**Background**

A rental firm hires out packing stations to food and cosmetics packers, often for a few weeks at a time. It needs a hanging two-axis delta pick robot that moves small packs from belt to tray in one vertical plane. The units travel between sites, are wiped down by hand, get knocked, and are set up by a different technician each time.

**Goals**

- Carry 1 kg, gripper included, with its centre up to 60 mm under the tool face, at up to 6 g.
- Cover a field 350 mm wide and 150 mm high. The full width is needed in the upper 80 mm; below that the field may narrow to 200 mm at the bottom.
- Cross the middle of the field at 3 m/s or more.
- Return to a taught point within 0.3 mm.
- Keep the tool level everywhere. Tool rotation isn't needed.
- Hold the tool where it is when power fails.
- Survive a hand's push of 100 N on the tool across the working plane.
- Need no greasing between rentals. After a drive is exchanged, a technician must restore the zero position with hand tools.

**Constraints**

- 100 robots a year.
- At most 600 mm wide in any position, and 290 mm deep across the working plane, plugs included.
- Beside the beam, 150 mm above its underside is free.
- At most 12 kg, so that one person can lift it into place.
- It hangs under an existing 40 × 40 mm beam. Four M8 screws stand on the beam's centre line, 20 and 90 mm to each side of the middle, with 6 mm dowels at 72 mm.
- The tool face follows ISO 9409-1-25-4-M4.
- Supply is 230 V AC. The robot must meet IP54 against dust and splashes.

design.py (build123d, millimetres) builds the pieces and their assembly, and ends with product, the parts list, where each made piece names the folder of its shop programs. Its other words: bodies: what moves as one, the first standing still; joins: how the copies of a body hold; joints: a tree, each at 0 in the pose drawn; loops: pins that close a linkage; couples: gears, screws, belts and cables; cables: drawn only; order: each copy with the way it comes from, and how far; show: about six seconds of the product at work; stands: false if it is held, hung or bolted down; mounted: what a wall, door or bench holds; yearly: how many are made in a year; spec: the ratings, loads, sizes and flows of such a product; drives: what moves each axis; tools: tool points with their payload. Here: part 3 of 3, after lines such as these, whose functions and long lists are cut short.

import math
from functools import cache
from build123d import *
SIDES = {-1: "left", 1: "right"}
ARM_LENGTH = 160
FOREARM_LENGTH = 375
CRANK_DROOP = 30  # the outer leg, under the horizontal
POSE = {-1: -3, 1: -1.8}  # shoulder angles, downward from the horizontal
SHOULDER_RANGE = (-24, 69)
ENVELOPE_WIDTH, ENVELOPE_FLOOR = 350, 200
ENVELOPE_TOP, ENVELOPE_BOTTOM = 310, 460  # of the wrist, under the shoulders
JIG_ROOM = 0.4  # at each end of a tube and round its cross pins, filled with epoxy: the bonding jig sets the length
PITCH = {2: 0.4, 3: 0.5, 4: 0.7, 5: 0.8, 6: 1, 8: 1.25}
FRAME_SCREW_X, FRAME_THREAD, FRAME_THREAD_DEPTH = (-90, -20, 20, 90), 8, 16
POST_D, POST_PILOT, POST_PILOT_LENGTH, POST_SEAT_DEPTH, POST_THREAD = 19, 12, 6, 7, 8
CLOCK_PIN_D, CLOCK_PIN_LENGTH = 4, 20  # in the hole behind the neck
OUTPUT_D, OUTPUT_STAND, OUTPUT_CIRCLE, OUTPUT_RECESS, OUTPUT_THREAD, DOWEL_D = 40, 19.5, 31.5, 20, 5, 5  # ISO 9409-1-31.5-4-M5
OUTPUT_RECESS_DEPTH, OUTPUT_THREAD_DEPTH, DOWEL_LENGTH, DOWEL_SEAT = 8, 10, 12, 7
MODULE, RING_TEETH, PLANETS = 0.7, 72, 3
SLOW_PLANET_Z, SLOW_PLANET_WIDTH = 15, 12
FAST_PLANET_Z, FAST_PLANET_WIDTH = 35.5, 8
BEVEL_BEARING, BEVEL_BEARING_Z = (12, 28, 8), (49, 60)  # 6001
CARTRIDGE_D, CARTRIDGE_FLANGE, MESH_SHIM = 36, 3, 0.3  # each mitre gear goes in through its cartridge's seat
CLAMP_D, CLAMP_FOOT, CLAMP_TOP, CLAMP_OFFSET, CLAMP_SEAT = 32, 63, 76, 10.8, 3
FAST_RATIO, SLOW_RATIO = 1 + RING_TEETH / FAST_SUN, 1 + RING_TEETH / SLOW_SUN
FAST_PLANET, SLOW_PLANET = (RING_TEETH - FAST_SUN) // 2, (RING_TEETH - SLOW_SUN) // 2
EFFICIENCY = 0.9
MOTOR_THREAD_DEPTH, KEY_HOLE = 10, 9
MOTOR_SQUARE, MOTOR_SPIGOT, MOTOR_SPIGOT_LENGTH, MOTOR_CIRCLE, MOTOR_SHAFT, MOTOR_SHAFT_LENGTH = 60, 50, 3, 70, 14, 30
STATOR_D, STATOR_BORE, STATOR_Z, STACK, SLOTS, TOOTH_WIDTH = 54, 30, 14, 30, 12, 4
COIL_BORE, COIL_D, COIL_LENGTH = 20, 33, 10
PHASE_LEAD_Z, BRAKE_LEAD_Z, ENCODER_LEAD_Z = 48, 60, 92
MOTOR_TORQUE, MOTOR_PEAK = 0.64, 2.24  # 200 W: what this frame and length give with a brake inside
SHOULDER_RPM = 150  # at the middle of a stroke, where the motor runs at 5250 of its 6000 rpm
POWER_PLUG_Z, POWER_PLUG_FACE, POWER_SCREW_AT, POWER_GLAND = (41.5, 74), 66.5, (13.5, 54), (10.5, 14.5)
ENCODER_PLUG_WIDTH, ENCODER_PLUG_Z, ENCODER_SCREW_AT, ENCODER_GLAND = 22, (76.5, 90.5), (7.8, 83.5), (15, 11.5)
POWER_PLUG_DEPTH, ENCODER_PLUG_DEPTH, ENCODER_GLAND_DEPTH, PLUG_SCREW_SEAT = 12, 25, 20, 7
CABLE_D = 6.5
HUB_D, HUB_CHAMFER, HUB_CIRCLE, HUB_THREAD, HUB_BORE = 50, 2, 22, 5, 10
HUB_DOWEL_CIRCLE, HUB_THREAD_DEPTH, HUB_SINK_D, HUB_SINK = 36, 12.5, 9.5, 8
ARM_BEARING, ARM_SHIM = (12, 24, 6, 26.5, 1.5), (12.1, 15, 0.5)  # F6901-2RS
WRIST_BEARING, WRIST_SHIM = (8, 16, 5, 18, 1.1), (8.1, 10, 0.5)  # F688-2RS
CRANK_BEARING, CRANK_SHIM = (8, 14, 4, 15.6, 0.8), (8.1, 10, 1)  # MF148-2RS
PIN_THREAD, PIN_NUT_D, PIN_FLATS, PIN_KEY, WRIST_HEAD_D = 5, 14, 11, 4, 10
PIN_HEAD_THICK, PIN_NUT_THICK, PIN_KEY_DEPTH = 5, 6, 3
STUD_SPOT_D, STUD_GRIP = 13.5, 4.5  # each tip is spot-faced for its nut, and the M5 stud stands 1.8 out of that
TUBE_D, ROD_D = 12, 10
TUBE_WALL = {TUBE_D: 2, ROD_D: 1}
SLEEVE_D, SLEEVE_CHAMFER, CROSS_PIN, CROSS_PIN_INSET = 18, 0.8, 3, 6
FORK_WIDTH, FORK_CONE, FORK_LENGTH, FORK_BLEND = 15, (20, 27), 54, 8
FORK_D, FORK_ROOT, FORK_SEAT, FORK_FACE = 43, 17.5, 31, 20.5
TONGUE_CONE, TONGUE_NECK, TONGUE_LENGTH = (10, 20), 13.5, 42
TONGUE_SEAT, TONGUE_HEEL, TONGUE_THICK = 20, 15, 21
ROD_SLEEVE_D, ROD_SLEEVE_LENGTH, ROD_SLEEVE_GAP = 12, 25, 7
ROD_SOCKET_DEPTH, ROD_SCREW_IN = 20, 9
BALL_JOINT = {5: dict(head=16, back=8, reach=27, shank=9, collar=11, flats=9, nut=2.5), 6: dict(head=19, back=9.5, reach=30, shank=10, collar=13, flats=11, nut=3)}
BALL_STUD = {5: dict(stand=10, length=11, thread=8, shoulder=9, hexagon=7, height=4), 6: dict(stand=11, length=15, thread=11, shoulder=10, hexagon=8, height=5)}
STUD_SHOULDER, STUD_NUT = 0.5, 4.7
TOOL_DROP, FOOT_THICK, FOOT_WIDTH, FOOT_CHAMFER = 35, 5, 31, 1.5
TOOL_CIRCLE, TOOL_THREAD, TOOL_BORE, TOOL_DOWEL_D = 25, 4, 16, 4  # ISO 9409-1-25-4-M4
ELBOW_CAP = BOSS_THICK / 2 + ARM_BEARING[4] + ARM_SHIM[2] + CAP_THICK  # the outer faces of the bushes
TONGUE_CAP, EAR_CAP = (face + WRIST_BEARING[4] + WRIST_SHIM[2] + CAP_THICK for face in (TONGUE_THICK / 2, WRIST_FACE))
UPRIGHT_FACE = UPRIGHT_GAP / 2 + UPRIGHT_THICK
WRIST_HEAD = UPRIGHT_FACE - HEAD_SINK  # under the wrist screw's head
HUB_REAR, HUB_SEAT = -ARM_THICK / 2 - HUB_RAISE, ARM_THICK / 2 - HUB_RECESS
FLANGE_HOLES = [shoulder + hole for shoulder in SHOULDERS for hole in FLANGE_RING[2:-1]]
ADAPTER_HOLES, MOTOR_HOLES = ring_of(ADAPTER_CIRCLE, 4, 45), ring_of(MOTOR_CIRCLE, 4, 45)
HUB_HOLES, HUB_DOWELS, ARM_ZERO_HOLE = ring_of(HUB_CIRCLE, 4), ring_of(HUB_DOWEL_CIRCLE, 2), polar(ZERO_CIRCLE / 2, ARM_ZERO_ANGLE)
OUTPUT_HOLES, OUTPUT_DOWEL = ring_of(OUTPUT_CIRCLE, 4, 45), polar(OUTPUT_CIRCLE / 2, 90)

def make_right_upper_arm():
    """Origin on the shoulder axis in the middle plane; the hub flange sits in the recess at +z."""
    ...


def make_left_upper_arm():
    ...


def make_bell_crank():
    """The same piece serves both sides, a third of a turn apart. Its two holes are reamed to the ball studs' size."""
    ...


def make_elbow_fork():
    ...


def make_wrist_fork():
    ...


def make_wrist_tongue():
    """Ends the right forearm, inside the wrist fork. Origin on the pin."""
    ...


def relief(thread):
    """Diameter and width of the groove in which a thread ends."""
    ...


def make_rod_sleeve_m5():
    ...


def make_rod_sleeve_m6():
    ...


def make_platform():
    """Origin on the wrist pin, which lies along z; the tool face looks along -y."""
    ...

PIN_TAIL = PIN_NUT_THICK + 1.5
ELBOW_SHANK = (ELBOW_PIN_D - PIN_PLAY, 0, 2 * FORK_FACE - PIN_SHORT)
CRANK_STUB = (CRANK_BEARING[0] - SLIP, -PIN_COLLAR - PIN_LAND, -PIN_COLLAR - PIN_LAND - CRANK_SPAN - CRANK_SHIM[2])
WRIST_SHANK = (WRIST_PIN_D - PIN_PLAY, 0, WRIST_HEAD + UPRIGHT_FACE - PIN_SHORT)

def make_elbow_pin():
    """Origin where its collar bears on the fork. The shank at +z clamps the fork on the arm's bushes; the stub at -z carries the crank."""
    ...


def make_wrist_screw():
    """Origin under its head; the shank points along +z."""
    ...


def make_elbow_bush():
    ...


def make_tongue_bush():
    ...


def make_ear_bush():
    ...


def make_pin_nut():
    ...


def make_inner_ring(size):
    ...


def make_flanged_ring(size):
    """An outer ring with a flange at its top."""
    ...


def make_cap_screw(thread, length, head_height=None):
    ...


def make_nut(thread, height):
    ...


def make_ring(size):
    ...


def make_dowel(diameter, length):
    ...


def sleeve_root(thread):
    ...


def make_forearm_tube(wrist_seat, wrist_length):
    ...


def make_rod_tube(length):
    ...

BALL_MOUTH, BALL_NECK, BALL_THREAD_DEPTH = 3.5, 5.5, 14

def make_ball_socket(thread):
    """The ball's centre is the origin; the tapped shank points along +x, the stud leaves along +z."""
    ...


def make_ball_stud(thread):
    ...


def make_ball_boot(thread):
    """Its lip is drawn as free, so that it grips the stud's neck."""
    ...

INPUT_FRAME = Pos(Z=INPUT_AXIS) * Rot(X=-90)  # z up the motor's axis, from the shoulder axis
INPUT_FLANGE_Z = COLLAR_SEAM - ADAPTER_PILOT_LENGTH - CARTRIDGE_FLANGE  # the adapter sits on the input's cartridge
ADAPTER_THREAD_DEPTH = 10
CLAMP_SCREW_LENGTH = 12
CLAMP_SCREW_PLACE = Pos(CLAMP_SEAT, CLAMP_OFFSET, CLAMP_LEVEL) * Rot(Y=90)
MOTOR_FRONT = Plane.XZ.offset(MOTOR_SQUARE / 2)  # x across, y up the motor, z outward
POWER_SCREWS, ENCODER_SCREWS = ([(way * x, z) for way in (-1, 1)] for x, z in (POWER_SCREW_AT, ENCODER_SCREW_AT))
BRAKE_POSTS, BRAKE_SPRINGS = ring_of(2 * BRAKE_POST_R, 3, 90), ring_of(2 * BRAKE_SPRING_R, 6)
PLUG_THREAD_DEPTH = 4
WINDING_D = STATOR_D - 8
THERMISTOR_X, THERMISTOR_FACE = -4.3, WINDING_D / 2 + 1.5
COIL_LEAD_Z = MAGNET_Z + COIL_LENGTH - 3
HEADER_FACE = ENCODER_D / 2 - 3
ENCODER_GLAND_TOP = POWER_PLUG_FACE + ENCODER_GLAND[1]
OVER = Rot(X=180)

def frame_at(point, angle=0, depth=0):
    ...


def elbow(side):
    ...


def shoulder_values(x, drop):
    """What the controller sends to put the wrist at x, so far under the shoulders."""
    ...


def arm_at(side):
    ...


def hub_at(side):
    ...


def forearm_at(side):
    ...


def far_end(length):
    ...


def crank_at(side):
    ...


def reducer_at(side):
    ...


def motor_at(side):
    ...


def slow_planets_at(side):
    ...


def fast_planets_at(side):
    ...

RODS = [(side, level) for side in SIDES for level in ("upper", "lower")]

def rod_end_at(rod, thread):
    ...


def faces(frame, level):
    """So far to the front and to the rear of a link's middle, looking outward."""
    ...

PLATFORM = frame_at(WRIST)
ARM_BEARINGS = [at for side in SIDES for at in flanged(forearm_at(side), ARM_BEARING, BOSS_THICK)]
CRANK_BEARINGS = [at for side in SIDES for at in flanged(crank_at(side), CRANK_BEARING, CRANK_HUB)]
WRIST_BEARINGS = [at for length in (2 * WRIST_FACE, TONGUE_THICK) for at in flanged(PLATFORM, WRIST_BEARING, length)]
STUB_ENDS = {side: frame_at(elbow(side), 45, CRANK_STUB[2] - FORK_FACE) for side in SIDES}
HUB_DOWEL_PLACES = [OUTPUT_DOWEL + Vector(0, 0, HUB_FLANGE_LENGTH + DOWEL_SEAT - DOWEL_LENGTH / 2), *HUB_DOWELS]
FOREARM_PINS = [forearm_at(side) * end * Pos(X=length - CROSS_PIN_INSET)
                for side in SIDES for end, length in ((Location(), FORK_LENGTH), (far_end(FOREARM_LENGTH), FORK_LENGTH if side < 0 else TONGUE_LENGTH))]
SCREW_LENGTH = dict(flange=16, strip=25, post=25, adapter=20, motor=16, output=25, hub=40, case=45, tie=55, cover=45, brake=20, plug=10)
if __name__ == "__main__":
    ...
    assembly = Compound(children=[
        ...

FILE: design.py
        *[hub_at(s) * Pos(at.X, at.Y, HUB_SINK) * OVER * make_cap_screw(OUTPUT_THREAD, SCREW_LENGTH["output"]) for s in SIDES for at in OUTPUT_HOLES],  # Output screw
        arm_at(-1) * make_left_upper_arm(),  # Left upper arm-1
        arm_at(1) * make_right_upper_arm(),  # Right upper arm-1
        *[hub_at(s) * Pos(at) * Pos(Z=-DOWEL_LENGTH / 2) * make_dowel(DOWEL_D, DOWEL_LENGTH) for s in SIDES for at in HUB_DOWEL_PLACES],  # Hub dowel
        *[arm_at(s) * Pos(at.X, at.Y, HUB_REAR) * OVER * make_cap_screw(HUB_THREAD, SCREW_LENGTH["hub"]) for s in SIDES for at in HUB_HOLES],  # Hub screw
        *[at * make_flanged_ring(ARM_BEARING) for at in ARM_BEARINGS],  # Elbow bearing F6901 outer
        *[at * make_inner_ring(ARM_BEARING) for at in ARM_BEARINGS],  # Elbow bearing F6901 inner
        *[at * Pos(Z=ARM_BEARING[2]) * make_ring(ARM_SHIM) for at in ARM_BEARINGS],  # Elbow shim
        *[at * make_elbow_bush() for s in SIDES for at in faces(forearm_at(s), ELBOW_CAP)],  # Elbow bush
        *[crank_at(s) * Rot(Z=(90 + CRANK_DROOP) * (s < 0)) * make_bell_crank() for s in SIDES],  # Bell crank
        *[at * make_flanged_ring(CRANK_BEARING) for at in CRANK_BEARINGS],  # Crank bearing MF148 outer
        *[at * make_inner_ring(CRANK_BEARING) for at in CRANK_BEARINGS],  # Crank bearing MF148 inner
        *[STUB_ENDS[s] * make_ring(CRANK_SHIM) for s in SIDES],  # Crank shim
        *[forearm_at(s) * Pos(Z=-FORK_FACE) * make_elbow_pin() for s in SIDES],  # Elbow pin
        *[at * make_pin_nut() for s in SIDES for at in (forearm_at(s) * Pos(Z=FORK_FACE), STUB_ENDS[s] * OVER)],  # Pin nut

        *[forearm_at(s) * make_elbow_fork() for s in SIDES],  # Elbow fork
        forearm_at(-1) * make_forearm_tube(FORK_SEAT, FORK_LENGTH),  # Left forearm tube-1
        forearm_at(1) * make_forearm_tube(TONGUE_SEAT, TONGUE_LENGTH),  # Right forearm tube-1
        forearm_at(-1) * far_end(FOREARM_LENGTH) * make_wrist_fork(),  # Wrist fork-1
        forearm_at(1) * far_end(FOREARM_LENGTH) * make_wrist_tongue(),  # Wrist tongue-1
        *[at * Pos(Z=-SLEEVE_D / 2) * make_dowel(CROSS_PIN, SLEEVE_D) for at in FOREARM_PINS],  # Forearm cross pin
        *[at * make_flanged_ring(WRIST_BEARING) for at in WRIST_BEARINGS],  # Wrist bearing F688 outer
        *[at * make_inner_ring(WRIST_BEARING) for at in WRIST_BEARINGS],  # Wrist bearing F688 inner
        *[at * Pos(Z=WRIST_BEARING[2]) * make_ring(WRIST_SHIM) for at in WRIST_BEARINGS],  # Wrist shim
        *[at * make_ear_bush() for at in faces(PLATFORM, EAR_CAP)],  # Ear bush
        *[at * make_tongue_bush() for at in faces(PLATFORM, TONGUE_CAP)],  # Tongue bush
        PLATFORM * make_platform(),  # Platform-1
        PLATFORM * Pos(Z=WRIST_HEAD) * OVER * make_wrist_screw(),  # Wrist screw-1
        PLATFORM * Pos(Z=-UPRIGHT_FACE) * OVER * Rot(Z=60) * make_pin_nut(),  # Pin nut-5

        *[rod_end_at((s, "upper"), 5) * make_rod_tube(ARM_LENGTH) for s in SIDES],  # Upper rod tube
        *[rod_end_at((s, "lower"), 5) * make_rod_tube(FOREARM_LENGTH) for s in SIDES],  # Lower rod tube
        *[rod_end_at(rod, 5) * Pos(X=sleeve_root(5)) * make_rod_sleeve_m5() for rod in RODS],  # Rod sleeve M5
        *[rod_end_at(rod, 6) * Pos(X=sleeve_root(6)) * make_rod_sleeve_m6() for rod in RODS],  # Rod sleeve M6

        *[rod_end_at(rod, m) * Pos(sleeve_root(m) + ROD_SLEEVE_LENGTH - CROSS_PIN_INSET, 0, -ROD_SLEEVE_D / 2) * make_dowel(CROSS_PIN, ROD_SLEEVE_D) for rod in RODS for m in BALL_JOINT],  # Rod cross pin
        *[rod_end_at(rod, 5) * Pos(X=BALL_JOINT[5]["reach"]) * Rot(Y=90) * make_nut(5, BALL_JOINT[5]["nut"]) for rod in RODS],  # Lock nut M5
        *[rod_end_at(rod, 6) * Pos(X=BALL_JOINT[6]["reach"]) * Rot(Y=90) * make_nut(6, BALL_JOINT[6]["nut"]) for rod in RODS],  # Lock nut M6
        *[rod_end_at(rod, 5) * make_ball_socket(5) for rod in RODS],  # Ball socket M5
        *[rod_end_at(rod, 5) * make_ball_boot(5) for rod in RODS],  # Ball boot M5
        *[rod_end_at(rod, 5) * make_ball_stud(5) for rod in RODS],  # Ball stud M5
        *[rod_end_at(rod, 6) * make_ball_socket(6) for rod in RODS],  # Ball socket M6
        *[rod_end_at(rod, 6) * make_ball_boot(6) for rod in RODS],  # Ball boot M6
        *[rod_end_at(rod, 6) * make_ball_stud(6) for rod in RODS],  # Ball stud M6
        *[rod_end_at(rod, 5) * Pos(Z=BALL_STUD[5]["stand"] + STUD_GRIP) * make_nut(5, STUD_NUT) for rod in RODS],  # Stud nut
    ])


# ================================================================ the product
BRIGHT, PAINTED, STEEL, BLACK = "#c2c2b9 paint", "#bdbdb4 paint", "stainless steel", "black plastic"
REDUCER = "right-angle planetary reducer, 64 frame, flange output ISO 9409-1-31.5-4-M5, 35:1, 5 arcmin, 40 N m rated, 72 N m peak"
MOTOR = "AC servo motor, 60 frame, 230 V 200 W, 3000 rpm rated, 6000 rpm top speed, with 24 V brake, thermistor and 17-bit absolute encoder"


def female(thread, start, end):
    return {"male": False, "d": thread, "pitch": PITCH[thread], "from": list(start), "to": list(end)}


def male(thread, start, end):
    return {**female(thread, start, end), "male": True}


def tapped(thread, depth, frame, places):
    return [female(thread, (frame * Pos(at)).position, (frame * Pos(at) * Pos(Z=-depth)).position) for at in places]


# The parts of the two bought units: copies on each side, what they turn with, grams, finish.
REDUCER_PARTS = {
    "Output housing": (1, "frame", 365, BRIGHT), "Ring gear case": (1, "frame", 400, BRIGHT), "Bevel housing": (1, "frame", 330, BRIGHT), "Case screw": (4, "frame", 5.4, "blackened steel"),
    "Wheel cartridge": (1, "frame", 100, "steel"), "Input cartridge": (1, "frame", 80, "steel"), "Mesh shim": (2, "frame", 2.8, "steel"), "Preload shim": (1, "arm", 1.3, "steel"),
    "Output seal": (1, "frame", 4, "black rubber"), "Input seal": (1, "frame", 3, "black rubber"),
    "Output bearing 71808 outer": (2, "frame", 19, "steel"), "Output bearing 71808 inner": (2, "arm", 12, "steel"), "Output retaining ring": (1, "arm", 5, "blackened steel"),
    "Output carrier": (1, "arm", 340, "steel"), "Output carrier plate": (1, "arm", 19, "steel"),
    "Slow planet": (PLANETS, "slow planet", 21, "steel"), "Slow needle cage": (PLANETS, "slow planet", 1, "brass"),
    "Middle carrier": (1, "middle carrier", 80, "steel"), "Middle carrier plate": (1, "middle carrier", 19, "steel"),
    "Fast planet": (PLANETS, "fast planet", 18, "steel"), "Fast needle cage": (PLANETS, "fast planet", 1, "brass"),
    "Sun shaft": (1, "sun shaft", 33, "steel"), "Bevel wheel": (1, "sun shaft", 21, "steel"),
    "Bevel bearing 6001 outer": (2, "frame", 15, "steel"), "Bevel bearing 6001 inner": (2, "sun shaft", 7, "steel"),
    "Input shaft": (1, "rotor", 137, "steel"), "Bevel pinion": (1, "rotor", 21, "steel"),
    "Input bearing 6002 outer": (2, "frame", 20, "steel"), "Input bearing 6002 inner": (2, "rotor", 10, "steel")}
MOTOR_PARTS = {
    "Motor flange": (1, "frame", 62, BRIGHT), "Motor frame": (1, "frame", 104, PAINTED), "Motor end shield": (1, "frame", 38, BRIGHT), "Motor cover": (1, "frame", 115, PAINTED),
    "Motor tie screw": (4, "frame", 3.4, "zinc steel"), "Motor cover screw": (2, "frame", 2.8, "zinc steel"),
    "Stator": (1, "frame", 222, "steel"), "Stator winding": (1, "frame", 115, "copper"), "Winding thermistor": (1, "frame", 0.1, "#2050a0 plastic"),
    "Motor shaft": (1, "rotor", 144, "steel"), "Rotor": (1, "rotor", 85, "nickel"),
    "Motor bearing 6202 outer": (1, "frame", 31, "steel"), "Motor bearing 6202 inner": (1, "rotor", 14, "steel"),
    "Motor bearing 6000 outer": (1, "frame", 13, "steel"), "Motor bearing 6000 inner": (1, "rotor", 6, "steel"),
    "Brake plate": (1, "frame", 26, "zinc steel"), "Brake magnet": (1, "frame", 130, "zinc steel"), "Brake screw": (3, "frame", 1.5, "zinc steel"),
    "Brake coil": (1, "frame", 35, "copper"), "Brake spring": (len(BRAKE_SPRINGS), "frame", 0.3, "steel"),
    "Brake armature": (1, "frame", 41, "blackened steel"), "Brake hub": (1, "rotor", 4, "steel"), "Brake disc": (1, "rotor", 6, "#5a4632 plastic"),
    "Encoder housing": (1, "frame", 4, BLACK), "Encoder disc": (1, "rotor", 3, "chrome"), "Encoder board": (1, "frame", 6, "#1d6b35 plastic"),
    "Power socket": (1, "frame", 4, BLACK), "Encoder socket": (1, "frame", 2, BLACK)}
UNIT_FACTS = {
    "Bevel housing": {"threads": tapped(4, ADAPTER_THREAD_DEPTH, INPUT_FRAME * Pos(Z=INPUT_FLANGE_Z - MESH_SHIM), ADAPTER_HOLES)},
    "Output carrier": {"threads": tapped(OUTPUT_THREAD, OUTPUT_THREAD_DEPTH, Pos(Z=-OUTPUT_STAND) * OVER, OUTPUT_HOLES)},
    "Input shaft": {"threads": tapped(4, CLAMP_SCREW_LENGTH - CLAMP_SEAT, CLAMP_SCREW_PLACE * Pos(Z=-CLAMP_SEAT), [(0, 0)])},
    "Motor end shield": {"threads": tapped(2, PLUG_THREAD_DEPTH, MOTOR_FRONT.location, POWER_SCREWS)},
    "Motor cover": {"threads": tapped(2, PLUG_THREAD_DEPTH, MOTOR_FRONT.location, ENCODER_SCREWS)},
    "Output seal": {"material": "rubber NBR"}, "Input seal": {"material": "rubber NBR"}}


def made(folder, material, finish, **more):
    return {"folder": folder, "material": material, "finish": finish, **more}


def bought(name, grams, finish, **more):
    return {"bought": name, "grams": grams, "finish": finish, **more}


def carbon(diameter, length, grams, fibre="carbon fibre"):
    return bought(f"roll-wrapped {fibre} tube {diameter} x {diameter - 2 * TUBE_WALL[diameter]}, {length - 2 * JIG_ROOM:g} long, cross-drilled, lacquered grey", grams, PAINTED, material="carbon fibre")


def pin_threads(*shanks):
    return [male(PIN_THREAD, *[(0, 0, shoulder + math.copysign(along, shoulder - root)) for along in (relief(PIN_THREAD)[1], PIN_TAIL)]) for _, root, shoulder in shanks]


def pivot_bearing(piece, code, size, grams):
    name = "flanged deep-groove ball bearing {}-2RS C3, {} x {} x {}, sealed, greased for life".format(code, *size)
    return {f"{piece} bearing {code} {ring}": bought(name, share, "steel") for ring, share in zip(("outer", "inner"), grams)}


def shim(size, grams):
    return bought("stainless precision shims {:.0f} x {}, picked in steps of 0.01 to about {}".format(*size), grams, STEEL)


def ball_joint(thread, grams):
    name, size = f"right-angle ball joint SQ{thread}-RS, M{thread}, with boot", BALL_JOINT[thread] | BALL_STUD[thread]
    tip = size["stand"] + size["length"]
    return {f"Ball socket M{thread}": bought(name, grams[0], "zinc", threads=[female(thread, (size["reach"], 0, 0), (size["reach"] - BALL_THREAD_DEPTH, 0, 0))]),
            f"Ball boot M{thread}": bought(name, 0.3, "black rubber", material="rubber NBR"),
            f"Ball stud M{thread}": bought(name, grams[1], "zinc steel", threads=[male(thread, (0, 0, tip - size["thread"]), (0, 0, tip))])}


AL_6061, AL_7075, PIN_STEEL = "aluminium 6061-T6", "aluminium 7075-T6", "stainless steel 420"
STIFF_FIBRE = "high-modulus carbon fibre (230 GPa)"  # the forearms alone hold the tool across the working plane, with 17 N/mm
ROD_TUBE_SHORT = sleeve_root(5) + sleeve_root(6) + 2 * (ROD_SLEEVE_LENGTH - ROD_SOCKET_DEPTH)
POWER_PLUG, ENCODER_PLUG = "keyed servo power and brake plug, 8 poles, 250 V 10 A, IP65", "keyed servo encoder plug, 6 poles, shielded, IP65"
PIECES = {
    "Base plate": made("base_plate", AL_6061, "aluminium"),
    "Pivot post": made("pivot_post", AL_7075, "aluminium"),
    "Nut strip": made("nut_strip", AL_7075, "aluminium"),
    "Hub flange": made("hub_flange", AL_7075, "aluminium"),
    "Motor adapter": made("motor_adapter", AL_6061, "aluminium"),
    "Left upper arm": made("left_upper_arm", AL_7075, "aluminium"),
    "Right upper arm": made("right_upper_arm", AL_7075, "aluminium"),
    "Bell crank": made("bell_crank", AL_7075, "aluminium"),
    "Elbow fork": made("elbow_fork", AL_7075, "aluminium"),
    "Wrist fork": made("wrist_fork", AL_7075, "aluminium"),
    "Wrist tongue": made("wrist_tongue", AL_7075, "aluminium"),
    "Rod sleeve M5": made("rod_sleeve_m5", AL_7075, "aluminium"),
    "Rod sleeve M6": made("rod_sleeve_m6", AL_7075, "aluminium"),
    "Platform": made("platform", AL_6061, "aluminium"),
    "Elbow pin": made("elbow_pin", PIN_STEEL, STEEL, threads=pin_threads(ELBOW_SHANK, CRANK_STUB)),
    "Wrist screw": made("wrist_screw", PIN_STEEL, STEEL, threads=pin_threads(WRIST_SHANK)),
    "Elbow bush": made("elbow_bush", AL_7075, "aluminium"),
    "Tongue bush": made("tongue_bush", PIN_STEEL, STEEL),
    "Ear bush": made("ear_bush", PIN_STEEL, STEEL),
    "Pin nut": made("pin_nut", "stainless steel 303", STEEL, threads=[female(PIN_THREAD, (0, 0, 0), (0, 0, PIN_NUT_THICK))]),
    **{name: bought(unit, grams, finish, **UNIT_FACTS.get(name, {}))
       for unit, parts in ((REDUCER, REDUCER_PARTS), (MOTOR, MOTOR_PARTS)) for name, (_, _, grams, finish) in parts.items()},
    "Power plug": bought(POWER_PLUG, 22, PAINTED), "Power gland": bought(POWER_PLUG, 2, BLACK),
    "Encoder plug": bought(ENCODER_PLUG, 20, PAINTED), "Encoder gland": bought(ENCODER_PLUG, 3, BLACK),
    "Key hole plug": bought(f"ribbed blanking plug for a {KEY_HOLE} mm hole", 0.2, "light grey rubber", material="TPE"),
    "Left forearm tube": carbon(TUBE_D, FOREARM_LENGTH - 2 * FORK_SEAT, 31.5, STIFF_FIBRE), "Right forearm tube": carbon(TUBE_D, FOREARM_LENGTH - FORK_SEAT - TONGUE_SEAT, 32.5, STIFF_FIBRE),
    "Upper rod tube": carbon(ROD_D, ARM_LENGTH - ROD_TUBE_SHORT, 3.5), "Lower rod tube": carbon(ROD_D, FOREARM_LENGTH - ROD_TUBE_SHORT, 13),
    **ball_joint(5, (15, 10.5)), **ball_joint(6, (22, 15)),
    **pivot_bearing("Elbow", "F6901", ARM_BEARING, (8.5, 3.5)), **pivot_bearing("Wrist", "F688", WRIST_BEARING, (2.9, 1.2)), **pivot_bearing("Crank", "MF148", CRANK_BEARING, (1.6, 0.6)),
    "Elbow shim": shim(ARM_SHIM, 0.25), "Wrist shim": shim(WRIST_SHIM, 0.1), "Crank shim": shim(CRANK_SHIM, 0.2),
    # Class 12.9, zinc flake. Every screw, nut and ball stud that isn't inside a bought unit is set with thread locker.
    **{name: {"bought": f"ISO4762 M{thread}x{length}", "finish": "zinc steel"} for name, thread, length in (
        ("Flange screw", 4, SCREW_LENGTH["flange"]), ("Post screw", POST_THREAD, SCREW_LENGTH["post"]), ("Adapter screw", 4, SCREW_LENGTH["adapter"]), ("Clamp screw", 4, CLAMP_SCREW_LENGTH),
        ("Motor screw", 4, SCREW_LENGTH["motor"]), ("Hub screw", HUB_THREAD, SCREW_LENGTH["hub"]), ("Plug screw", 2, SCREW_LENGTH["plug"]),
        ("Strip screw", 4, SCREW_LENGTH["strip"]), ("Output screw", OUTPUT_THREAD, SCREW_LENGTH["output"]))},
    "Clocking dowel": {"bought": f"ISO2338 {CLOCK_PIN_D}x{CLOCK_PIN_LENGTH}"},
    "Hub dowel": bought(f"hardened dowel pin ISO 8734, {DOWEL_D} m6 x {DOWEL_LENGTH}", 1.8, "steel"),  # the output screws grip 94 N m; the arm's two dowels back its screws at the peak torque
    "Forearm cross pin": {"bought": f"ISO2338 {CROSS_PIN}x{SLEEVE_D}"},
    "Rod cross pin": {"bought": f"ISO2338 {CROSS_PIN}x{ROD_SLEEVE_D}"},
    "Lock nut M5": {"bought": "ISO4035 M5"}, "Lock nut M6": {"bought": "ISO4035 M6"},
    "Stud nut": {"bought": "ISO4032 M5"}}


def numbered(name, *numbers):
    return [f"{name}-{n}" for n in numbers]


def of(side, name, each=1):
    """That side's copies of a piece: the left side's are numbered first."""
    first = 1 if side < 0 else each + 1
    return numbered(name, *range(first, first + each))


def one(side, name):
    return of(side, name)[0]


def unit_copies(side, parts, role=None):
    return [copy for name, (each, turns_with, _, _) in parts.items() if role in (None, turns_with) for copy in of(side, name, each)]


def turning_with(side, role):
    return unit_copies(side, REDUCER_PARTS, role) + unit_copies(side, MOTOR_PARTS, role)


def point(frame):
    return [round(v, 4) for v in frame.position]


def way(frame, local=(0, 0, 1)):
    return [round(v, 6) for v in (frame * Pos(local)).position - frame.position]


def put(copies, direction, travel):
    return {"put": copies, "from": list(direction), "travel": travel}


FRONT, REAR, ABOVE, BELOW = (0, -1, 0), (0, 1, 0), (0, 0, 1), (0, 0, -1)
BODIES, JOINS, JOINTS, LOOPS, COUPLES, DRIVES, CABLES = {"frame": ["Base plate-1"]}, [], [], [], [], [], []


def hinge(name, on, frame, axis=REAR, moves=None, **more):
    JOINTS.append({"name": name, "type": "hinge", "on": on, "moves": moves or name, "at": point(frame), "axis": list(axis), **more})


def rings(side, bearing):
    """The outer and the inner rings of that side's pair, the front one first."""
    return of(side, f"{bearing} outer", 2), of(side, f"{bearing} inner", 2)


def pressed_pair(holder, outers, inners):
    """Each bearing is pressed in by its outer ring, until its flange stops it."""
    JOINS.extend([outer, holder, "press"] for outer in outers)
    return [put([outer, inner], direction, 10) for outer, inner, direction in zip(outers, inners, (FRONT, REAR))]


def bushed_pair(inners, shims, bushes):
    """Each bush brings its shim, which is picked under a gauge load. The retaining compound cures with the bushes clamped on a setting pin."""
    steps = []
    for inner, ring, bush, outward, inward in zip(inners, shims, bushes, (FRONT, REAR), (REAR, FRONT)):
        JOINS.append([inner, bush, "glue"])
        steps += [{"group": bush.lower(), "steps": [{"put": [bush]}, put([ring], inward, 16)]}, put([f"@{bush.lower()}"], outward, 18)]
    return steps


def bonded(end, tube, pin, frame):
    """An end piece is bonded onto its tube with epoxy and pinned before that cures; the pin only holds if the bond fails."""
    JOINS.extend([[end, tube, "glue"], [pin, end, "press"]])
    return [put([end], way(frame, (-1, 0, 0)), 30), put([pin], FRONT, 20)]


BASE_STEPS, DRIVE_STEPS, ARM_STEPS, FOREARM_STEPS, ROD_STEPS = [{"put": ["Base plate-1"]}], [], [], [], []
BODIES["platform"] = ["Platform-1", "Wrist screw-1", "Pin nut-5"]
for side, hand in SIDES.items():
    arm, outward, down = f"{hand.capitalize()} upper arm-1", (side, 0, 0), (0, side, 0)
    tube, wrist_end = f"{hand.capitalize()} forearm tube-1", "Wrist fork-1" if side < 0 else "Wrist tongue-1"
    (arm_outers, arm_inners), (crank_outers, crank_inners), (wrist_outers, wrist_inners) = (rings(side, name) for name in ("Elbow bearing F6901", "Crank bearing MF148", "Wrist bearing F688"))
    arm_shims, arm_bushes = of(side, "Elbow shim", 2), of(side, "Elbow bush", 2)
    wrist_shims, wrist_bushes = of(side, "Wrist shim", 2), numbered("Ear bush" if side < 0 else "Tongue bush", 1, 2)
    elbow_pin, crank_shim, (front_nut, rear_nut) = one(side, "Elbow pin"), one(side, "Crank shim"), of(side, "Pin nut", 2)
    hub, hub_dowels = one(side, "Hub flange"), of(side, "Hub dowel", len(HUB_DOWEL_PLACES))
    fork_copy, crank, cross_pins = one(side, "Elbow fork"), one(side, "Bell crank"), of(side, "Forearm cross pin", 2)

    BODIES[f"{hand} arm"] = [arm, hub, *hub_dowels, *of(side, "Output screw", 4), *of(side, "Hub screw", 4), *arm_outers, *turning_with(side, "arm")]
    BODIES[f"{hand} forearm"] = [tube, fork_copy, wrist_end, *cross_pins, elbow_pin, front_nut, rear_nut, *arm_inners, *arm_shims, *arm_bushes, *crank_inners, crank_shim, *wrist_outers]
    BODIES["platform"] += [*wrist_inners, *wrist_shims, *wrist_bushes]
    BODIES[f"{hand} crank"] = [crank, *crank_outers, *of(side, "Ball stud M5", 2), *of(side, "Stud nut", 2)]
    BODIES[f"{hand} rotor"] = [*turning_with(side, "rotor"), one(side, "Clamp screw")]
    # The links clear each other at any two shoulder angles within these limits
    hinge(f"{hand} shoulder", "frame", reducer_at(side), down, f"{hand} arm", range=[limit - POSE[side] for limit in SHOULDER_RANGE])
    # The loops set the passive joints, so none lists a range: over the envelope an elbow spans 54 to 124 degrees and the wrist 46 to 68
    hinge(f"{hand} elbow", f"{hand} arm", frame_at(elbow(side)), moves=f"{hand} forearm")
    hinge(f"{hand} crank", f"{hand} forearm", crank_at(side))

    # The drive: rotor, mitre pair, fast stage, slow stage, arm.
    for role in ("middle carrier", "sun shaft"):
        BODIES[f"{hand} {role}"] = turning_with(side, role)
        hinge(f"{hand} {role}", f"{hand} arm" if role == "middle carrier" else "frame", reducer_at(side) * Pos(Z=SLOW_PLANET_Z - 4 if role == "middle carrier" else BEVEL_BEARING_Z[1]), down)
    hinge(f"{hand} rotor", "frame", motor_at(side), (0, 0, -side))
    COUPLES += [{"follows": f"{hand} middle carrier", "drive": f"{hand} shoulder", "ratio": SLOW_RATIO - 1, "between": [one(side, "Middle carrier"), one(side, "Output carrier")], "unit": True},
                {"follows": f"{hand} sun shaft", "drive": f"{hand} middle carrier", "ratio": FAST_RATIO * SLOW_RATIO / (SLOW_RATIO - 1), "between": [one(side, "Sun shaft"), one(side, "Middle carrier")], "unit": True},
                {"follows": f"{hand} rotor", "drive": f"{hand} sun shaft", "ratio": 1, "between": [one(side, "Bevel pinion"), one(side, "Bevel wheel")], "unit": True}]
    for stage, places, width, carrier, on, drive, ratio in (
            ("Slow", slow_planets_at(side), SLOW_PLANET_WIDTH, "Output carrier", f"{hand} arm", f"{hand} shoulder", -RING_TEETH / SLOW_PLANET),
            ("Fast", fast_planets_at(side), FAST_PLANET_WIDTH, "Middle carrier", f"{hand} middle carrier", f"{hand} middle carrier", -RING_TEETH / FAST_PLANET * SLOW_RATIO / (SLOW_RATIO - 1))):
        for k, (at, planet, cage) in enumerate(zip(places, of(side, f"{stage} planet", PLANETS), of(side, f"{stage} needle cage", PLANETS)), 1):
            name = f"{hand} {stage.lower()} planet {k}"
            BODIES[name] = [planet, cage]
            hinge(name, on, at * Pos(Z=width / 2), down)
            COUPLES.append({"follows": name, "drive": drive, "ratio": ratio, "between": [planet, one(side, carrier)], "unit": True})
    gearing = FAST_RATIO * SLOW_RATIO
    DRIVES.append({"joint": f"{hand} shoulder", "by": [one(side, "Stator"), one(side, "Rotor")], "rated": round(MOTOR_TORQUE * gearing * EFFICIENCY, 1),
                   "peak": round(MOTOR_PEAK * gearing * EFFICIENCY, 1), "speed": 6 * SHOULDER_RPM, "brake": True})
    JOINS += [[one(side, "Input shaft"), one(side, "Motor shaft"), "clamp"], [one(side, "Key hole plug"), one(side, "Motor adapter"), "press"],
              [one(side, "Clocking dowel"), "Base plate-1", "press"], *[[dowel, hub, "press"] for dowel in hub_dowels[1:]], *[[inner, elbow_pin, "glue"] for inner in crank_inners]]

    BASE_STEPS += [put(of(side, "Pivot post"), REAR, 20), put(of(side, "Post screw"), FRONT, 45),
                   put(of(side, "Clocking dowel"), FRONT, 35), put(unit_copies(side, REDUCER_PARTS), FRONT, 45), put(of(side, "Flange screw", len(FLANGE_HOLES) // 2), FRONT, 130),
                   {"put": of(side, "Nut strip"), "path": [[0, -15, 0], [0, 0, 60]]}, put(of(side, "Strip screw", 2), REAR, 30)]
    DRIVE_STEPS += [put(of(side, "Motor adapter"), ABOVE, 35), put(of(side, "Adapter screw", 4), ABOVE, 45), put(unit_copies(side, MOTOR_PARTS), ABOVE, 35),
                    put(of(side, "Motor screw", 4), ABOVE, 110), put(of(side, "Clamp screw"), outward, 45), put(of(side, "Key hole plug"), outward, 10),
                    put([one(side, "Power plug"), one(side, "Power gland")], FRONT, 10), put([one(side, "Encoder plug"), one(side, "Encoder gland")], FRONT, 10), put(of(side, "Plug screw", 4), FRONT, 30)]
    # The first dowel is pushed to the bottom of its hole in the reducer's output, and the hub flange shuts it in
    ARM_STEPS += [put(hub_dowels[:1], REAR, 10), {"group": f"{hand} hub", "steps": [{"put": [hub]}, put(hub_dowels[1:], REAR, 10)]},
                  put([f"@{hand} hub"], REAR, 20), put(of(side, "Output screw", 4), REAR, 35),
                  {"group": f"{hand} arm", "steps": [{"put": [arm]}, *pressed_pair(arm, arm_outers, arm_inners), *bushed_pair(arm_inners, arm_shims, arm_bushes)]},
                  put([f"@{hand} arm"], REAR, 45), put(of(side, "Hub screw", 4), REAR, 45)]
    # One elbow is closed at a time: one gripper holds the forearm, the other brings the crank, which already rides on its pin; the crank's nut then holds the pin against turning. The right forearm then swings into the wrist fork.
    swing = {"turn": {"at": point(frame_at(elbow(side))), "axis": list(FRONT), "angle": 20}} if side > 0 else {}
    FOREARM_STEPS += [
        {"group": f"{hand} forearm", "steps": [{"put": [tube]}, *bonded(fork_copy, tube, cross_pins[0], forearm_at(side)),
                                               *bonded(wrist_end, tube, cross_pins[1], forearm_at(side) * far_end(FOREARM_LENGTH)),
                                               *pressed_pair(wrist_end, wrist_outers, wrist_inners), *bushed_pair(wrist_inners, wrist_shims, wrist_bushes)]},
        put([f"@{hand} forearm"], way(forearm_at(side), (1, 0, 0)), 35) | swing,
        {"group": f"{hand} crank", "steps": [{"put": [crank]}, *pressed_pair(crank, crank_outers, crank_inners), put([elbow_pin], FRONT, 40), put([crank_shim], REAR, 12), put([rear_nut], REAR, 10)]},
        put([f"@{hand} crank"], REAR, 55), put([front_nut], FRONT, 10)]

hinge("wrist", "left forearm", PLATFORM, moves="platform")
LOOPS.append({"between": ["right forearm", "platform"], "at": point(PLATFORM), "axis": list(REAR)})

for n, rod in enumerate(RODS, 1):
    side, level = rod
    name, tube, steps = f"{SIDES[side]} {level} rod", one(side, f"{level.capitalize()} rod tube"), []
    far_body = "frame" if level == "upper" else "platform"
    BODIES[name] = [tube]
    BODIES[far_body].append(f"Ball stud M6-{n}")
    for thread, pin in zip(BALL_JOINT, numbered("Rod cross pin", 2 * n - 1, 2 * n)):
        sleeve, nut, socket, boot, stud = (f"{piece} M{thread}-{n}" for piece in ("Rod sleeve", "Lock nut", "Ball socket", "Ball boot", "Ball stud"))
        out = way(rod_end_at(rod, thread), (-1, 0, 0))
        BODIES[name] += [sleeve, nut, socket, boot, pin]
        steps += [*bonded(sleeve, tube, pin, rod_end_at(rod, thread)), put([nut], out, 20), put([socket, boot, stud], out, 15)]
    hinge(name, f"{SIDES[side]} crank", rod_end_at(rod, 5))
    LOOPS.append({"between": [name, far_body], "at": point(rod_end_at(rod, 6)), "type": "ball"})
    ROD_STEPS += [{"group": name, "steps": [{"put": [tube]}, *steps]}, put([f"@{name}"], REAR, 30), put([f"Stud nut-{n}"], FRONT, 8)]

ORDER = [*BASE_STEPS, *DRIVE_STEPS, *ARM_STEPS, *FOREARM_STEPS,
         put(["Platform-1"], BELOW, 40), put(["Wrist screw-1"], FRONT, 65), put(["Pin nut-5"], REAR, 12), *ROD_STEPS]


def lead(diameter, finish, side, *stations):
    CABLES.append({"d": diameter, "finish": finish, "through": [["frame", point(motor_at(side) * Pos(at)), way(motor_at(side), toward)] for at, toward in stations]})


# Supply. Drives, controller, 24 V supply and safety relay stand in a cabinet of their own, whose cables end in the plugs on each motor.
#   230 V AC, 10 A   to the two 200 W servo drives (left: drive 1, right: drive 2), through isolator, breaker and filter
#   drive U V W, PE  1.5 A rated, 5.8 A peak; 4 x 0.5 mm2 in the power cable, power plug, socket, three phase leads to the winding, earth lead to the frame
#   24 V DC, 0.3 A   each drive's brake output, through the safety relay; 2 x 0.14 mm2 in the power cable, two leads to the brake coil
#   thermistor       each drive's overload input; a pair in the power cable, two leads to the winding's thermistor
#   5 V DC, 0.15 A   each drive's encoder port, with a 3.6 V backup cell and an RS-485 pair; encoder cable, encoder plug, socket, lead to the encoder board
#   Emergency stop and guard door open the safety relay in two channels: both drives stop the arms on their path, then it takes their torque off and lets both brakes fall (stop category 1).
FACE, INWARD = -MOTOR_SQUARE / 2, (0, 1, 0)
for side in SIDES:
    for x, colour in ((-2, "red"), (0, "white"), (2, "black")):
        lead(1.6, f"{colour} rubber", side, ((x, FACE, PHASE_LEAD_Z), INWARD), ((x, 0.5 - WINDING_D / 2, PHASE_LEAD_Z), INWARD))
    lead(1.6, "green rubber", side, ((4.2, FACE, PHASE_LEAD_Z), INWARD), ((4.2, 1 - STATOR_D / 2, PHASE_LEAD_Z), INWARD))
    for z in (PHASE_LEAD_Z, PHASE_LEAD_Z + 1):
        lead(0.8, "blue rubber", side, ((THERMISTOR_X, FACE, z), INWARD), ((THERMISTOR_X, -THERMISTOR_FACE, z), INWARD))
    for x in (-1, 1):
        lead(1.2, "yellow rubber", side, ((x, FACE, BRAKE_LEAD_Z), INWARD), ((x, FACE + 5.5, (BRAKE_LEAD_Z + COIL_LEAD_Z) / 2), ABOVE), ((x, -COIL_D / 2, COIL_LEAD_Z), INWARD))
    lead(3, "grey rubber", side, ((0, FACE, ENCODER_LEAD_Z), INWARD), ((0, -HEADER_FACE, ENCODER_LEAD_Z), INWARD))
    for depth, top, length in ((POWER_PLUG_DEPTH / 2, POWER_PLUG_Z[0], POWER_GLAND[1]), (ENCODER_GLAND_DEPTH, ENCODER_GLAND_TOP, ENCODER_GLAND[1])):
        lead(CABLE_D, "black rubber", side, ((0, FACE - depth, top - length), ABOVE), ((0, FACE - depth, top + 3), ABOVE))

LIFT, PICK, PLACE = ENVELOPE_TOP + 10, ENVELOPE_TOP + 80, ENVELOPE_BOTTOM
PATH = [(-ENVELOPE_WIDTH / 2, LIFT, 0.6), (-ENVELOPE_WIDTH / 2, PICK, 0.35), (-ENVELOPE_WIDTH / 2, LIFT, 0.35), (0, ENVELOPE_TOP, 0.3), (ENVELOPE_FLOOR / 2, LIFT, 0.25), (ENVELOPE_FLOOR / 2, PLACE, 0.45),
        (ENVELOPE_FLOOR / 2, LIFT, 0.45), (-ENVELOPE_FLOOR / 2, LIFT, 0.45), (-ENVELOPE_FLOOR / 2, PLACE, 0.45), (-ENVELOPE_FLOOR / 2, LIFT, 0.45), (0, ENVELOPE_TOP, 0.25),
        (ENVELOPE_WIDTH / 2, LIFT, 0.3), (ENVELOPE_WIDTH / 2, PICK, 0.35), (ENVELOPE_WIDTH / 2, LIFT, 0.35)]

product = {
    "name": "Two-axis delta pick robot 350",
    "yearly": 100,
    "pieces": PIECES,
    "bodies": BODIES,
    "joins": JOINS,
    "joints": JOINTS,
    "loops": LOOPS,
    "couples": COUPLES,
    "drives": DRIVES,
    "tools": [{"on": "Platform-1", "at": point(PLATFORM * Pos(Y=-TOOL_DROP)), "payload_kg": 1}],
    "cables": CABLES,
    "order": ORDER,
    "show": [*[{"move": shoulder_values(x, drop), "seconds": seconds} for x, drop, seconds in PATH], {"move": {f"{hand} shoulder": 0 for hand in SIDES.values()}, "seconds": 0.6}],
    "stands": False,
    "mounted": ["Base plate-1"],
    "spec": {"grams": 10500,
             "size": [525, None, 520], "volts": 230, "watts": 400, "ip": 54,
             "loads": [{"on": "Platform-1", "newtons": 100, "way": [0, 0, -1]}, {"on": "Platform-1", "newtons": 100, "way": [1, 0, 0]},  # payload and moving mass at 6 g
                       {"on": "Platform-1", "newtons": 100, "way": [0, 1, 0]},  # a hand's push across the working plane
                       *[{"joint": drive["joint"], "newton_metres": drive["peak"]} for drive in DRIVES]],
             "mates": [["Base plate-1", f"M{FRAME_THREAD}"], ["Platform-1", f"PCD {TOOL_CIRCLE}"]]},
}
